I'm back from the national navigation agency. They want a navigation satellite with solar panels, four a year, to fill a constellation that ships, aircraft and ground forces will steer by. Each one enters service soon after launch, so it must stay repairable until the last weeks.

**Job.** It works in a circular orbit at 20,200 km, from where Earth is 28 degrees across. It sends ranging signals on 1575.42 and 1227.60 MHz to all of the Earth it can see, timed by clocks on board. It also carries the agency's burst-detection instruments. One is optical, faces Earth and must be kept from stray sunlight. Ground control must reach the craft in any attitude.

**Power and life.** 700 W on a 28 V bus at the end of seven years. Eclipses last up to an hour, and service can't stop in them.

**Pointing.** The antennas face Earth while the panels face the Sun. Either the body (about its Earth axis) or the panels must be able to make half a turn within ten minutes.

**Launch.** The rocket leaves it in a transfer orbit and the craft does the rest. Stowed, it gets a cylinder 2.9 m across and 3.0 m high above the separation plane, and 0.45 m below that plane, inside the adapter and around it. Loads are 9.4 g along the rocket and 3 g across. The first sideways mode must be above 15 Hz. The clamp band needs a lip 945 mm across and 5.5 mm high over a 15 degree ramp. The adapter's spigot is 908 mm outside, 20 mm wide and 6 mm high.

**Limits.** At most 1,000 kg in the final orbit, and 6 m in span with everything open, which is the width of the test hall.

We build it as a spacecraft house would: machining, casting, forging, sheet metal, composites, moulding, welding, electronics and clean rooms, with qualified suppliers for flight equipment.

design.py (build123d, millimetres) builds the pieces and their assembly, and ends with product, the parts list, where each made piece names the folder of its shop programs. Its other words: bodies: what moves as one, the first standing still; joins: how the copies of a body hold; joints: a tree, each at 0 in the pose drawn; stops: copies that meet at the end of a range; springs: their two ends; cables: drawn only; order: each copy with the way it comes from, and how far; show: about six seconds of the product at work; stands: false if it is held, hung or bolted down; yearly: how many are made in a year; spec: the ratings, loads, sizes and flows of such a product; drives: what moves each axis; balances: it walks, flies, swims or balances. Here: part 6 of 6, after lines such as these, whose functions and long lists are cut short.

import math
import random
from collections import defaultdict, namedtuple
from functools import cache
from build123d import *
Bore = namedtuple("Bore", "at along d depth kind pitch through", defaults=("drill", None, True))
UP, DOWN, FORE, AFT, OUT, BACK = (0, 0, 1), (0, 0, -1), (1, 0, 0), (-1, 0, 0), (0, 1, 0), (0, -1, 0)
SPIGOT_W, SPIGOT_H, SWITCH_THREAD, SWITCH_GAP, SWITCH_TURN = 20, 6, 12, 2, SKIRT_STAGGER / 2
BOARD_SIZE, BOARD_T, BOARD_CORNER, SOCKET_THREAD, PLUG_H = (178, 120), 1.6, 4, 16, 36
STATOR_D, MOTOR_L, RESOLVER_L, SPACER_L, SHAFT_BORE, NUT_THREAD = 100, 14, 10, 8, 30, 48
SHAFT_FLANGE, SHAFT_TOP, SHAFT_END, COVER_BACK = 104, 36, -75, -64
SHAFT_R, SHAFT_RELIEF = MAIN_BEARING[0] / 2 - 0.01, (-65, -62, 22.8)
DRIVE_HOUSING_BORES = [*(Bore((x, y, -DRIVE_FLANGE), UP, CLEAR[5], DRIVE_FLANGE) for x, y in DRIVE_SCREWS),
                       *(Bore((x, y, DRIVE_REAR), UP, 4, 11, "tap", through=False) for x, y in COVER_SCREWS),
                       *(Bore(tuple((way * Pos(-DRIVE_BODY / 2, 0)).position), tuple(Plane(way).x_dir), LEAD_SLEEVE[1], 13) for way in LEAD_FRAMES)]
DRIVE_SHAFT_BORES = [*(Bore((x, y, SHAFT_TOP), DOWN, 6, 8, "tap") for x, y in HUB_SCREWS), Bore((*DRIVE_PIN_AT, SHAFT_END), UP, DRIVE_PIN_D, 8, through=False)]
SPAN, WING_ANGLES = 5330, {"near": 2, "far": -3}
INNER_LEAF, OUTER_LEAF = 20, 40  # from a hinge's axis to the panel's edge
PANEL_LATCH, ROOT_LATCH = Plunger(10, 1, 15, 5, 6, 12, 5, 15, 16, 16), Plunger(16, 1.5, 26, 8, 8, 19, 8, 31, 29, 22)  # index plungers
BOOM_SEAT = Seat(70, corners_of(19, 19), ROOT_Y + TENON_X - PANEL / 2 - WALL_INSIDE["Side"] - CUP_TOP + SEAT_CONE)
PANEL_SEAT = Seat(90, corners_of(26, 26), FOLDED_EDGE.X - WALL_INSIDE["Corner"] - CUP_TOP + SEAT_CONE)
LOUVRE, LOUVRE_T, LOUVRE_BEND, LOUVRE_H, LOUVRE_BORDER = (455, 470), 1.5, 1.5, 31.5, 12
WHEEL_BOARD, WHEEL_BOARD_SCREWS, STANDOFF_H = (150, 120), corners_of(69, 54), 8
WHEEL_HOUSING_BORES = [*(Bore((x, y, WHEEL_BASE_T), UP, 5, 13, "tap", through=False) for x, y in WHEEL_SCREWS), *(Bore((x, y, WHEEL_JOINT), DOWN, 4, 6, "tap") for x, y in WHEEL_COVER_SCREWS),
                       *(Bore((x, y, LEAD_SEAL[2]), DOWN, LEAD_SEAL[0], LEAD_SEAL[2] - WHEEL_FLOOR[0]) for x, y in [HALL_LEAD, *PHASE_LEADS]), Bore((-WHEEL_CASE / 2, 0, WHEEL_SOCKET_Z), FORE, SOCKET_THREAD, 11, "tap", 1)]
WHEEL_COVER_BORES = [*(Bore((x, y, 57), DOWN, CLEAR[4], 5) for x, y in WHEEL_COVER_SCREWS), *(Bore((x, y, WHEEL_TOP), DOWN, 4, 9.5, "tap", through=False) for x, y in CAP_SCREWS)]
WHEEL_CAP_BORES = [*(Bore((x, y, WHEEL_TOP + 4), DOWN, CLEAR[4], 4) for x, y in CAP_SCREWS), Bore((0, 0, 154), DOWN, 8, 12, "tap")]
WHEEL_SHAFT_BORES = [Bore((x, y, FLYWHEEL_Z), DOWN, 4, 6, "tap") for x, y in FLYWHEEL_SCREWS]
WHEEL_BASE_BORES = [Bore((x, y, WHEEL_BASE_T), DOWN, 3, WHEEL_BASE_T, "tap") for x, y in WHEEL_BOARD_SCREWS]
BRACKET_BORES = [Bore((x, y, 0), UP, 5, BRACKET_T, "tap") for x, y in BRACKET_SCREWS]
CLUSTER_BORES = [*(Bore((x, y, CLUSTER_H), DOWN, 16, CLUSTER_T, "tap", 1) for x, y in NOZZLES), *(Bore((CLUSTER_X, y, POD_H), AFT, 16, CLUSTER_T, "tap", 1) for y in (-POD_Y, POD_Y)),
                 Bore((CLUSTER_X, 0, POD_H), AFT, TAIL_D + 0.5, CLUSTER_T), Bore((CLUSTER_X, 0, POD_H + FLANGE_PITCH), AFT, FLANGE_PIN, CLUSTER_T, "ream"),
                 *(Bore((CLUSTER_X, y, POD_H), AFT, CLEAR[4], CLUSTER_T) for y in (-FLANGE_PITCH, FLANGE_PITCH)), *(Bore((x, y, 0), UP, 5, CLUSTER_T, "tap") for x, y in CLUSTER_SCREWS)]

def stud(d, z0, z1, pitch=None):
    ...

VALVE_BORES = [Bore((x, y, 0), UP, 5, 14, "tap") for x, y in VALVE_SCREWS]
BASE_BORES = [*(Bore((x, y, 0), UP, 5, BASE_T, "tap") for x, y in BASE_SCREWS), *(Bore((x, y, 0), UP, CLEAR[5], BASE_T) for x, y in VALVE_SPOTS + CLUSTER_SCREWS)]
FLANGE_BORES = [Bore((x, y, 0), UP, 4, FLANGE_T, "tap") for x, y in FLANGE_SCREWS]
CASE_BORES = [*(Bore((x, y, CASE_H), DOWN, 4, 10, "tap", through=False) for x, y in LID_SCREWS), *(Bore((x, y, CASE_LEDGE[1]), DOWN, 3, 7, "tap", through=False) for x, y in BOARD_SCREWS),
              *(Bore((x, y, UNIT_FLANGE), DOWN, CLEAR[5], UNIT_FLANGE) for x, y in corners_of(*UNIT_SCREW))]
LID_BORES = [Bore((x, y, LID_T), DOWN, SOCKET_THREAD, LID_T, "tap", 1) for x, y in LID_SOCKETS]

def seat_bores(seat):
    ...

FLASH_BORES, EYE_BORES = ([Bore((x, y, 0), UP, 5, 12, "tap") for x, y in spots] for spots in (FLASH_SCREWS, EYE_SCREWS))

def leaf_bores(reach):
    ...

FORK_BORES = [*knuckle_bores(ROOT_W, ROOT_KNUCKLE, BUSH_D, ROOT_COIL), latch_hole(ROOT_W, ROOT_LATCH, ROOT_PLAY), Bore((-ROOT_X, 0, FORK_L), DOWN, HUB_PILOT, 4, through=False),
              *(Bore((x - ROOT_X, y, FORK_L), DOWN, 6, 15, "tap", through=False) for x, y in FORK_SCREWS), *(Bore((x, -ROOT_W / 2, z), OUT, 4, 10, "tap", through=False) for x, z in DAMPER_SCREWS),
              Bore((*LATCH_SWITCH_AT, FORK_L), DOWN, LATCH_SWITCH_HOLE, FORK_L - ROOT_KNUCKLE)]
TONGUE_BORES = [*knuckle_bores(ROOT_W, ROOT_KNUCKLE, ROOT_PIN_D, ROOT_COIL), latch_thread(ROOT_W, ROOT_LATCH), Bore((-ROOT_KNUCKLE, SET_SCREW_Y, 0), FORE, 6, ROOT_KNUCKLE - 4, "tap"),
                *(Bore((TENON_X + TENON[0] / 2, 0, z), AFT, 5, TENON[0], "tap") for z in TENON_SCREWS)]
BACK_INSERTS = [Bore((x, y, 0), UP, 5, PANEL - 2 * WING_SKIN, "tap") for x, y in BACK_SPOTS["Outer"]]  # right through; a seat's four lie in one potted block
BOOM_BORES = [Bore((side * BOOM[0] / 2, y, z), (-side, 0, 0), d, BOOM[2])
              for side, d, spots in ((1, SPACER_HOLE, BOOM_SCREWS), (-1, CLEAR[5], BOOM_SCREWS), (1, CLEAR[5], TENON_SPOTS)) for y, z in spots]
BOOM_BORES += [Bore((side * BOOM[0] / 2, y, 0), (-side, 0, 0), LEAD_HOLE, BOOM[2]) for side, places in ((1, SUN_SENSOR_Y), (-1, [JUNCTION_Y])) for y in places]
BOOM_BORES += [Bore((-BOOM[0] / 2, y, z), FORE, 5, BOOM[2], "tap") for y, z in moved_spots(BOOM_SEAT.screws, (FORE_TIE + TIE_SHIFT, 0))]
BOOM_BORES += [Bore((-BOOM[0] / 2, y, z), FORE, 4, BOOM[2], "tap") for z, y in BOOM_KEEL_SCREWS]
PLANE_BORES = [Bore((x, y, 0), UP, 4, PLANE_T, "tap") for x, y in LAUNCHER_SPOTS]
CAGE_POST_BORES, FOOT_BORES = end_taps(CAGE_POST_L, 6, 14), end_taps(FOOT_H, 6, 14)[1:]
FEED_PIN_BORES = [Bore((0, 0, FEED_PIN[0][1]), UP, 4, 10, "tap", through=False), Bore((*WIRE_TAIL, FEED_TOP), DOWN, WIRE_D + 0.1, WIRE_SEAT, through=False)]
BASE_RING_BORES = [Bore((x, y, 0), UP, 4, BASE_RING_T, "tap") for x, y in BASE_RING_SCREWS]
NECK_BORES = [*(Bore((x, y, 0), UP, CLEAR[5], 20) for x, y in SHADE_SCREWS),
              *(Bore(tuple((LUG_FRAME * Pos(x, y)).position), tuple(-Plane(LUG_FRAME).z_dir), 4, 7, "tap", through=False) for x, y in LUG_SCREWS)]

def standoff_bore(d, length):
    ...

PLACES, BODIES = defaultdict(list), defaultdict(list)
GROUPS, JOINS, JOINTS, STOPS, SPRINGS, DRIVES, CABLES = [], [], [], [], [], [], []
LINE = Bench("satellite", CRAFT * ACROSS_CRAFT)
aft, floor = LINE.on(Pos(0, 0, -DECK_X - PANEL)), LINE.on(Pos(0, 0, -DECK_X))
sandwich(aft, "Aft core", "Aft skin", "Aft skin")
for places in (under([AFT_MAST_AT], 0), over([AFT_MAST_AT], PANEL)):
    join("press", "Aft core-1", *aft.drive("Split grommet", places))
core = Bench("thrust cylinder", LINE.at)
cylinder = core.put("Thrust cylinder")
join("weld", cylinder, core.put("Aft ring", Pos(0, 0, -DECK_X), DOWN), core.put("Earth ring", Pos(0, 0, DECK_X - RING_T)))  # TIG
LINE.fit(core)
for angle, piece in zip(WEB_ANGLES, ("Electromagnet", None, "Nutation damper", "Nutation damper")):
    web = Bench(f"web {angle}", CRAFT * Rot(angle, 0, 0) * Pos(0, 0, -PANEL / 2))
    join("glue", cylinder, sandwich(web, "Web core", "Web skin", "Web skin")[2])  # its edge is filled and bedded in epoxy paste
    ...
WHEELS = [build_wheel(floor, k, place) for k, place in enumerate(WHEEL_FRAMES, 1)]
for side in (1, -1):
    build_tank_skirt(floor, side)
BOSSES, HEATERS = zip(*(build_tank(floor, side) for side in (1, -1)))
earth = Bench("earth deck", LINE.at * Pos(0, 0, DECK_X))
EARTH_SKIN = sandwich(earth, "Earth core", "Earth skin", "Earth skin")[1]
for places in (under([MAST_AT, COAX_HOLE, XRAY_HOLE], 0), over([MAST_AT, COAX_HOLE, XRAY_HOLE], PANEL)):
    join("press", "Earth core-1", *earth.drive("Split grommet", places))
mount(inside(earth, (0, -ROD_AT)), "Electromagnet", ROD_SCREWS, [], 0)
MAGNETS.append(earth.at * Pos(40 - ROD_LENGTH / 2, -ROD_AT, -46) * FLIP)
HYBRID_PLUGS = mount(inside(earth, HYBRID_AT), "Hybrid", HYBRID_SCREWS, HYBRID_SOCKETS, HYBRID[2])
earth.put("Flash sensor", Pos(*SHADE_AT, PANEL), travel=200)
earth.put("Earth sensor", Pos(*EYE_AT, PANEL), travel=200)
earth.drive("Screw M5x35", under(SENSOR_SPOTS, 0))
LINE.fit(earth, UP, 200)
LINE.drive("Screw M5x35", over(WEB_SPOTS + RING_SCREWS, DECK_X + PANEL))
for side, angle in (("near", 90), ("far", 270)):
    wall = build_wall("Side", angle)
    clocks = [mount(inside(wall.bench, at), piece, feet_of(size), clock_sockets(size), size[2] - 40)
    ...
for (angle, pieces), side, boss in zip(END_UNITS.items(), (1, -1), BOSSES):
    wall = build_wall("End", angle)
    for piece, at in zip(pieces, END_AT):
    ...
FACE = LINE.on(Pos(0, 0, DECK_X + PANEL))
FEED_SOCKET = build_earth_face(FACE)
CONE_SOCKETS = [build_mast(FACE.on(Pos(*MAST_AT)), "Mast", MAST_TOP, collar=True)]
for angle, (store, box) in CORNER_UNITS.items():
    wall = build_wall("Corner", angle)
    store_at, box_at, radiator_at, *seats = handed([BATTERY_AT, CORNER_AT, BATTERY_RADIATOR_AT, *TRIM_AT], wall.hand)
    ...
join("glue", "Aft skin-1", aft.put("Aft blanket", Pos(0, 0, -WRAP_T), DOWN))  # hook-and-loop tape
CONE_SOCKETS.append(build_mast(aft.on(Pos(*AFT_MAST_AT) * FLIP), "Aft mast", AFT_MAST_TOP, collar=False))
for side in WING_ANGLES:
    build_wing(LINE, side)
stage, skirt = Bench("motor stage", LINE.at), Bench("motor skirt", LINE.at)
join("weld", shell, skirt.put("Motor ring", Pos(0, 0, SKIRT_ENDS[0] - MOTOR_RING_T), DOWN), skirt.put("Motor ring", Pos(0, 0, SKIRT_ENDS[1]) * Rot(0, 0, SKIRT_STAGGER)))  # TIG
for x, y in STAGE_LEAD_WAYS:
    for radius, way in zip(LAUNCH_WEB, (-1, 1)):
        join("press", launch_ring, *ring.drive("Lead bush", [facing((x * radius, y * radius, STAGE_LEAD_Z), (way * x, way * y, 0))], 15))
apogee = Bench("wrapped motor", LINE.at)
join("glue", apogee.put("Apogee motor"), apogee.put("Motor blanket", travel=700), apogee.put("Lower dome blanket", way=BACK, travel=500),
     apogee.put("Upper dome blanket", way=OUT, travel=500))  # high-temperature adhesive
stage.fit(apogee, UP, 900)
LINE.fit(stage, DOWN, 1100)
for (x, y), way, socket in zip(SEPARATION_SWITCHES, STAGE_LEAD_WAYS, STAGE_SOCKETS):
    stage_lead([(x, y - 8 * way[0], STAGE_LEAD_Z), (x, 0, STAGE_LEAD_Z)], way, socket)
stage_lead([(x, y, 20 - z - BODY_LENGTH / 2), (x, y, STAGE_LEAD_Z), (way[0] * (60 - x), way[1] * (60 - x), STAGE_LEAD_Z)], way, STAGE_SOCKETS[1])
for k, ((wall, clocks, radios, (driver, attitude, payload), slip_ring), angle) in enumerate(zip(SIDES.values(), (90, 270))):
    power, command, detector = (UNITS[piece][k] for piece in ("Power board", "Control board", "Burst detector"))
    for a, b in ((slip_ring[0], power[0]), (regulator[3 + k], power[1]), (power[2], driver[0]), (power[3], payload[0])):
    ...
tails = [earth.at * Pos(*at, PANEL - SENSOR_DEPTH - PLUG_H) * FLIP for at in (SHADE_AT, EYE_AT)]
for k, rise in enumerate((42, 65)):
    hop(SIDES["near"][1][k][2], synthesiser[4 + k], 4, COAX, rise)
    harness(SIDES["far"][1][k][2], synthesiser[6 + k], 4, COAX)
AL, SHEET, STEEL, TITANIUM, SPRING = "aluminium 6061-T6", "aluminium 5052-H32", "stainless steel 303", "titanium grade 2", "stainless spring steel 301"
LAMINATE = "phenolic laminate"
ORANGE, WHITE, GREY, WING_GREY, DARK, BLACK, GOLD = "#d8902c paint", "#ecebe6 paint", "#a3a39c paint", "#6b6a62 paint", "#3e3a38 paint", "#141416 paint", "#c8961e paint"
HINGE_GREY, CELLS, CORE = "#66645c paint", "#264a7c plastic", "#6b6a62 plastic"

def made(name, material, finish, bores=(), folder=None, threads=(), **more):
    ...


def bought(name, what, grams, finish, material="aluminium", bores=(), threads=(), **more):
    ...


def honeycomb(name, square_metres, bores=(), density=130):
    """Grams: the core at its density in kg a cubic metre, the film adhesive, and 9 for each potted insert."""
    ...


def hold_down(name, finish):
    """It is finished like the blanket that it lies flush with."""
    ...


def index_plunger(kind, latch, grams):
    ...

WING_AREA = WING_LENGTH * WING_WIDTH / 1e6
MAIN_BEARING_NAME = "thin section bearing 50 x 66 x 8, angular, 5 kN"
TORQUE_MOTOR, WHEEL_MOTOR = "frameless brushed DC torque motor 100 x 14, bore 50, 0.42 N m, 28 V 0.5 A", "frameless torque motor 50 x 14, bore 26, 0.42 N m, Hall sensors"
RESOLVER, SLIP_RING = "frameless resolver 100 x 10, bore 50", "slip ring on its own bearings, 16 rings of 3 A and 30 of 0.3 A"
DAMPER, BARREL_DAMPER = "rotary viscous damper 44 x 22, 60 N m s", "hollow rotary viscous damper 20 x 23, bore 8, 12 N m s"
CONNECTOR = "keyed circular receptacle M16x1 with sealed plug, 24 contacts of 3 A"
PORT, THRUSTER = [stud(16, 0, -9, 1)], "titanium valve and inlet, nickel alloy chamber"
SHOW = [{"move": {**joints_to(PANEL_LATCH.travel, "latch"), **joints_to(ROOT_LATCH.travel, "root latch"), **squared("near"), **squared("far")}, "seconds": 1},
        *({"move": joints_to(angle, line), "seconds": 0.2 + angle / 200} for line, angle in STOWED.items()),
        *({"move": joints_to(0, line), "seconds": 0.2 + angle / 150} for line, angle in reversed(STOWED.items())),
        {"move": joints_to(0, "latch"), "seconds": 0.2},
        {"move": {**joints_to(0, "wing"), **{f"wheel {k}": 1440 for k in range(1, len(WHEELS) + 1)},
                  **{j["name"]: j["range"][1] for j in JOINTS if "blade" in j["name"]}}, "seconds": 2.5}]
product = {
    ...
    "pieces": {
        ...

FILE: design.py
        **bought("Latch valve", "latch valve with filter, manifold and service port, weld stubs, 25 bar, coils 28 V 0.4 A, heater 10 W with thermostat and cut-out", 1100, "titanium", TITANIUM, VALVE_BORES),
        **made("Cluster bracket", SHEET, "gold", CLUSTER_BORES), **made("Cluster base", AL, DARK, BASE_BORES), **made("Isolator", LAMINATE, "#8a6a3a plastic"),
        **bought("Small thruster", "twin hydrazine thruster 0.45 N with valves and weld stub, valve and bed heaters, 28 V 4.5 W", 520, "#ddd6c4 paint", THRUSTER, threads=PORT),
        **bought("Large thruster", "hydrazine thruster 22 N with valve and weld stub, canted nozzle, flange with clocking pin, valve and bed heaters, 28 V 3.5 W", 260, DARK, THRUSTER, FLANGE_BORES),
        **bought("Thruster pod", "hydrazine thruster 0.45 N with shielded series valves and weld stub, valve and bed heaters, 28 V 3 W", 900, "copper", THRUSTER, threads=PORT),

        **made("Case", AL, BLACK, CASE_BORES), **made("Case lid", AL, BLACK, LID_BORES),
        **made("Drive board", "FR4", "green"), **made("Power board", "FR4", "green"), **made("Control board", "FR4", "green"), **made("Payload board", "FR4", "green"), **made("Wheel board", "FR4", "green"),
        **bought("Connector", CONNECTOR, 45, "nickel", threads=[stud(SOCKET_THREAD, 0, -10, 1)]),
        **bought("Arming plug", CONNECTOR + ", bridged as arming plug", 45, "red paint", threads=[stud(SOCKET_THREAD, 0, -10, 1)]),
        **bought("Grommet", "silicone rubber grommet for a hole of 16, bore 10", 2, "black rubber", "silicone"),
        **bought("Split grommet", "split silicone rubber grommet for a hole of 26, bore 10", 7, "black rubber", "silicone"),
        **bought("Separation switch", "sealed proximity switch M12x1 with side lead, closed when clear, 28 V, range 4", 30, "stainless steel", "steel", threads=[stud(SWITCH_THREAD, 0, -12, 1)]),
        **hold_down("Hold-down", ORANGE), **hold_down("Upper hold-down", WHITE),
        **made("Wing seat", AL, "aluminium", seat_bores(PANEL_SEAT)), **made("Boom seat", AL, "aluminium", seat_bores(BOOM_SEAT)), **made("Panel keel", AL, WING_GREY), **made("Boom keel", SHEET, WING_GREY),
        **bought("Tie", "aramid hold-down tie 4 with M6 end fitting, 3 kN, cut", 4, "stainless steel", "steel", threads=[stud(6, 0, -12)]),
        **bought("Caesium clock", "caesium frequency standard, 28 V 30 W", 12700, "gold"), **bought("Rubidium clock", "rubidium frequency standard, 28 V 25 W", 5260, "gold"),
        **bought("Battery", "nickel-cadmium battery, 22 cells, 28 V 35 Ah, with 30 A fuse, thermistor, heater and thermostat", 31000, "stainless steel", "steel"),
        **bought("Charge regulator", "battery regulator with step-up charger and shunt control, 28 V 25 A", 17000, BLACK),
        **bought("Navigation data unit", "navigation data unit, 28 V 35 W", 8000, BLACK), **bought("Baseband processor", "L-band baseband processor, 28 V 20 W", 6000, BLACK),
        **bought("Synthesiser", "10.23 MHz frequency synthesiser, 28 V 12 W", 4500, BLACK), **bought("Modulator", "L-band modulator and driver, 28 V 25 W", 3500, "gold"),
        **bought("Power amplifier", "L-band power amplifier 30 W, 28 V 110 W", 4800, "gold"), **bought("Diplexer", "L-band diplexer, 50 ohm", 3600, "silver"),
        **bought("Burst detector", "shielded X-ray and neutron burst detector, 28 V 20 W", 7000, BLACK), **bought("Transponder", "S-band transponder, 28 V 25 W", 4200, BLACK),
        **bought("Gyro pack", "three-axis rate gyro pack, 28 V 15 W", 4500, BLACK), **bought("Hybrid", "S-band 3 dB hybrid coupler with its load, 50 ohm", 250, "silver"),
        **bought("Electromagnet", "magnetic torque rod 36 x 760, 28 V 0.4 A", 5200, BLACK, "iron and copper"), **bought("Nutation damper", "fluid-filled tube nutation damper 25 x 760", 1500, "aluminium"),
        **bought("Flash sensor", "optical flash sensor, 28 V 15 W", 9000, BLACK, bores=FLASH_BORES), **bought("Earth sensor", "infrared Earth sensor, 28 V 6 W", 3500, "#cdb45a paint", bores=EYE_BORES),
        **bought("X-ray sensor", "X-ray sensor head 90 x 120 x 50, 28 V 2 W", 700, GREY), **made("Hatch", AL, "#cdb45a paint"),

        **made("Drive housing", AL, "aluminium", DRIVE_HOUSING_BORES), **made("Drive cover", AL, "aluminium"), **made("Stator spacer", AL, "aluminium"),
        **made("Drive shaft", STEEL, "stainless steel", DRIVE_SHAFT_BORES, threads=[stud(NUT_THREAD, SHAFT_RELIEF[0], SHAFT_END, 1.5)]), **made("Shaft sleeve", STEEL, "stainless steel"),
        **made("Boom hub", AL, DARK), **bought("Lead sleeve", "silicone rubber cable bush for a hole of 4.5, bore 3.7, 16 long", 0.1, "black rubber", "silicone"),
        **bought("Main bearing outer", MAIN_BEARING_NAME, 29.2, "ground steel", "bearing steel"), **bought("Main bearing inner", MAIN_BEARING_NAME, 25.4, "ground steel", "bearing steel"),
        **bought("Main bearing balls", MAIN_BEARING_NAME, 7.8, "brass", "steel balls in a brass cage"),
        **bought("Torque motor field", TORQUE_MOTOR, 360, "nickel", "steel ring with magnets and brushes"), **bought("Torque motor armature", TORQUE_MOTOR, 300, "copper", "laminated steel and copper"),
        **bought("Resolver stator", RESOLVER, 260, "steel", "laminated steel and copper"), **bought("Resolver rotor", RESOLVER, 160, "copper", "laminated steel and copper"),
        **bought("Slip ring stator", SLIP_RING, 800, BLACK), **bought("Slip ring rotor", SLIP_RING, 250, "gold", "gold-plated rings on epoxy"),
        **bought("Drive pin", "slotted spring pin ISO 8752 3 x 10, heavy duty, 6.32 kN", 0.326, "oiled spring steel", "spring steel", flexible=True),
        **bought("Ring nut", "slotted ring nut M48x1.5 with locking screws", 100, "steel", "steel", [Bore((0, 0, 0), DOWN, NUT_THREAD, 10, "tap", 1.5)]),

        **made("Root fork", AL, HINGE_GREY, FORK_BORES), **made("Root tongue", AL, HINGE_GREY, TONGUE_BORES), **made("Root pin", STEEL, "stainless steel"),
        **made("Root spring", SPRING, "stainless steel"), **made("Spring arbor", "acetal (POM)", "black plastic"),
        **bought("Bush", "flanged plain bush 12 x 14 x 12, flange 20, plastic", 1, "dark grey plastic", "filled pa6 with solid lubricant"),
        **bought("Damper case", DAMPER, 120, "stainless steel"), **bought("Damper rotor", DAMPER, 45, "stainless steel", "steel"),
        **bought("Latch switch", "sealed proximity switch, smooth barrel 6.5 x 30, flush, 28 V, range 2", 3, "stainless steel", "epoxy in a stainless sleeve"),
        **bought("Panel damper case", BARREL_DAMPER, 26, "stainless steel", "steel"), **bought("Panel damper rotor", BARREL_DAMPER, 15, "stainless steel", "steel"),
        **index_plunger("Panel", PANEL_LATCH, 10), **index_plunger("Root", ROOT_LATCH, 35), "Lock nut": {"bought": "ISO4035 M16x1.5"},
        **made("Inner leaf", AL, HINGE_GREY, leaf_bores(INNER_LEAF)), **made("Outer leaf", AL, HINGE_GREY, leaf_bores(OUTER_LEAF)),
        **made("Hinge pin", STEEL, "stainless steel"), **made("Panel spring", SPRING, "stainless steel"), "Pin clip": {"bought": "DIN6799 6"},
        "Thrust washer": {"bought": "ISO7089 M8", "finish": "stainless steel"},
        **made("Boom", AL, DARK, BOOM_BORES), **made("Boom cover", AL, DARK), **bought("Boom spacer", "aluminium round spacer M5 x 20, plain, outside 10", 3.05, "plain aluminium"),
        **honeycomb("Inner panel core", WING_AREA, (), 37), **made("Inner panel skin", AL, WING_GREY),
        **honeycomb("Outer panel core", WING_AREA, BACK_INSERTS, 37), **made("Outer panel skin", AL, WING_GREY),
        **bought("Outer cells", "15 strings of 20 triple-junction gallium arsenide solar cells, with 20 blanks, under cover glass, 1604 x 580, 29.3 V 136 W at end of life", 1210, CELLS, "gallium arsenide and glass"),
        **bought("Band cells", "7 strings of 20 triple-junction gallium arsenide solar cells, with blanks, under cover glass, 1604 x 270, 29.3 V 64 W at end of life", 565, CELLS, "gallium arsenide and glass"),
        **bought("Shunt mat", "foil shunt resistor mat 1440 x 476, 28 V 600 W", 410, "#34322f plastic", "polyimide and foil"),
        **bought("Far shunt mat", "foil shunt resistor mat 1240 x 275, 28 V 300 W", 205, "#34322f plastic", "polyimide and foil"),
        **made("Shunt frame", "foam", "#9a9068 plastic"),  # rigid polyimide foam
        **made("Shunt bar", SHEET, "#667064 paint"),
        **made("Large pad", AL, WHITE), **made("Small pad", AL, WHITE), **made("End pad", AL, WHITE), **made("Large cover", AL, GOLD), **made("Twin cover", AL, GOLD),
        **made("Panel tab", AL, ORANGE), **made("Tip rail", AL, WING_GREY), **made("Inner doubler", AL, WING_GREY), **made("Outer doubler", AL, WING_GREY), **made("Boom box", AL, DARK),
        **bought("Lead bush", "silicone rubber cable bush for a hole of 5.5, bore 4", 0.1, "black rubber", "silicone"),
        **bought("Sun sensor", "slit sun sensor", 60, WHITE), **bought("Junction box", "potted junction box with diodes and shunt switch, 32 V 25 A", 260, "aluminium"),
        **bought("Terminal block", "potted string terminal block, 32 V 25 A", 16, "black plastic", "epoxy"),

        **made("Radiator", AL, BLACK), **made("Louvre tray", SHEET, "#d9d7d0 paint"), **made("Louvre cap", SHEET, "#d9d7d0 paint"), **made("Louvre blade", "aluminium 6063-T6", "polished aluminium"),
        **bought("Louvre actuator", "bimetal louvre actuator bar, 20 coils, with dry bushes and stops", 260, "aluminium"),
        **bought("End blanket", "black polyimide insulation foil, 15 layers, cut to 200 x 35", 4, "black plastic", "polyimide film"),
        **bought("Louvre standoff", "male-female hexagon standoff M4 x 30 + 8, 7 across flats, brass", 10.82, "brass", "brass", [standoff_bore(4, LOUVRE_H - LOUVRE_T)], [stud(4, -1.05, -8)]),

        **made("Blanket liner", "felt", "#d4a017 plastic"),
        **bought("Blanket", "crinkled gold polyimide insulation foil, 15 layers, cut to outline", 1100, "gold", "polyimide film"),
        **made("Antenna foot", AL, GREY, FOOT_BORES, threads=[stud(8, -2.5, -12)]), **made("Ground plane", AL, "#85857f paint", PLANE_BORES), **made("Base hoop", AL, GREY), **made("Top hoop", AL, GREY),
        **made("Cage post", AL, "#a08c6c paint", CAGE_POST_BORES), **made("Helix base", SHEET, GREY), **made("Base ring", AL, "aluminium", BASE_RING_BORES), **made("Helix collar", AL, GREY),
        **made("Helix tube", LAMINATE, "#a06e1a paint"), **made("Helix tip", LAMINATE, "#a06e1a paint"), **made("Helix foot", LAMINATE, "#8a6a3a plastic"),
        **made("Helix wire", "copper", "copper"), **made("Feed pin", "brass C360", "brass", FEED_PIN_BORES),
        **made("Helix sleeve", AL, "aluminium"), **bought("Helix core", "ground steatite rod 31.4 x 246, permittivity 6", 510, "#e8e2d0 plastic", "ceramic"),
        **bought("Coax launcher", "screw-on coaxial launcher for microstrip with plug, 50 ohm", 25, "gold", "brass"),
        **bought("Feed laminate", "woven-glass microwave laminate 1.6, permittivity 2.2, loss factor 0.001, etched for bonding, cut to 900 and drilled", 2200, "#8a6a3a plastic", "glass laminate"),
        **made("Feed strip", "copper", "copper"),
        **made("Shade neck", AL, WHITE, NECK_BORES, inside=BLACK), **made("Shade lug", AL, WHITE), **made("Shade cone", SHEET, WHITE, inside=BLACK), **made("Shade barrel", SHEET, WHITE, inside=BLACK), **made("Shade baffle", SHEET, BLACK),
        **made("Mast foot", AL, WHITE), **made("Mast collar", AL, GREY), **made("Mast insulator", LAMINATE, "#8a6a3a plastic"),
        **bought("Mast", "high-modulus carbon fibre tube 40 x 2 x 1076, 200 GPa, painted", 410, "#d6d2c8 paint", "carbon fibre"),
        **bought("Aft mast", "high-modulus carbon fibre tube 40 x 2 x 86, 200 GPa, painted", 33, "#d6d2c8 paint", "carbon fibre"),
        **made("Radome", LAMINATE, GOLD), **made("Radome tip", LAMINATE, GOLD),
        **bought("Cone antenna", "S-band conical log-spiral antenna 56 x 200 with balun and socket, right-hand, end-fire", 60, "copper", "copper on glass-epoxy"),

        **made("Wheel bracket", SHEET, "aluminium", BRACKET_BORES), **made("Wheel base", AL, BLACK, WHEEL_BASE_BORES), **made("Wheel housing", AL, BLACK, WHEEL_HOUSING_BORES),
        **made("Wheel cover", AL, BLACK, WHEEL_COVER_BORES), **made("Wheel cap", AL, BLACK, WHEEL_CAP_BORES),
        **made("Wheel shaft", STEEL, "stainless steel", WHEEL_SHAFT_BORES), **made("Flywheel", STEEL, "stainless steel"),
        "Wheel bearing outer": {"bought": "BEARING 6001"}, "Wheel bearing inner": {"bought": "BEARING 6001"}, "Wheel seal": {"bought": "ORING 255x2", "material": "rubber FKM"},
        "Cap seal": {"bought": "ORING 28x1.5", "material": "rubber FKM"},
        **bought("Phase seal", "silicone single-wire seal 4 x 5, for a wire of 1.4", 0.07, "black rubber", "silicone"), **bought("Hall seal", "silicone single-wire seal 4 x 5, for a cable of 2", 0.06, "black rubber", "silicone"),
        **bought("Wave washer", "wave spring washer for bearing 6001, 27.6 x 23 x 0.3, 40 N", 0.431, "bright steel", "spring steel", flexible=True),
        **bought("Wheel stack", WHEEL_MOTOR, 69.3, "steel", "laminated silicon steel"), **bought("Wheel windings", WHEEL_MOTOR, 43, "copper", "copper, potted"),
        **bought("Wheel leads", WHEEL_MOTOR, 1.94, "green", "copper wire in ptfe, glass-epoxy board"), **bought("Wheel rotor", WHEEL_MOTOR, 48.8, "nickel", "steel ring with neodymium magnets"),
        **bought("Vent valve", "evacuation valve M8 with filter and seal", 14, "stainless steel", "steel", threads=[stud(8, 0, -9)]),
        **bought("Board standoff", "male-female hexagon standoff M3 x 8 + 6, 5.5 across flats, brass", 1.78, "brass", "brass", [standoff_bore(3, STANDOFF_H)], [stud(3, -0.75, -6)]),

        # Every screw, standoff and threaded unit is set with locking compound.
        **{f"Screw {size}": {"bought": f"ISO4762 {size}", "finish": "stainless steel"} for size in ("M4x12", "M4x25", "M5x16", "M5x20", "M6x16", "M6x20", "M6x25", "M8x25", "M8x50")},
        **{f"Screw {size}": {"bought": f"ISO7380 {size}", "finish": "stainless steel"} for size in ("M3x6", "M4x8", "M5x30", "M5x35", "M5x40", "M5x50")},
        "Button screw M5x16": {"bought": "ISO7380 M5x16", "finish": "stainless steel"},
        "Set screw": {"bought": "ISO4026 M6x16"},
    },
    "bodies": dict(BODIES),
    "joins": JOINS,
    "joints": JOINTS,
    "stops": STOPS,
    "springs": SPRINGS,
    "drives": DRIVES,
    "cables": CABLES,
    "order": GROUPS + LINE.steps,
    "show": SHOW,
    "balances": True,  # it flies free, and its wheels hold its attitude
    "stands": False,
    "spec": {"size": [None, SPAN, None], "grams": 843600, "volts": 28, "watts": 700,  # the mass in orbit, with hydrazine and harness
             "loads": [{"in": "Tank half-1", "bar": 22}]},
}
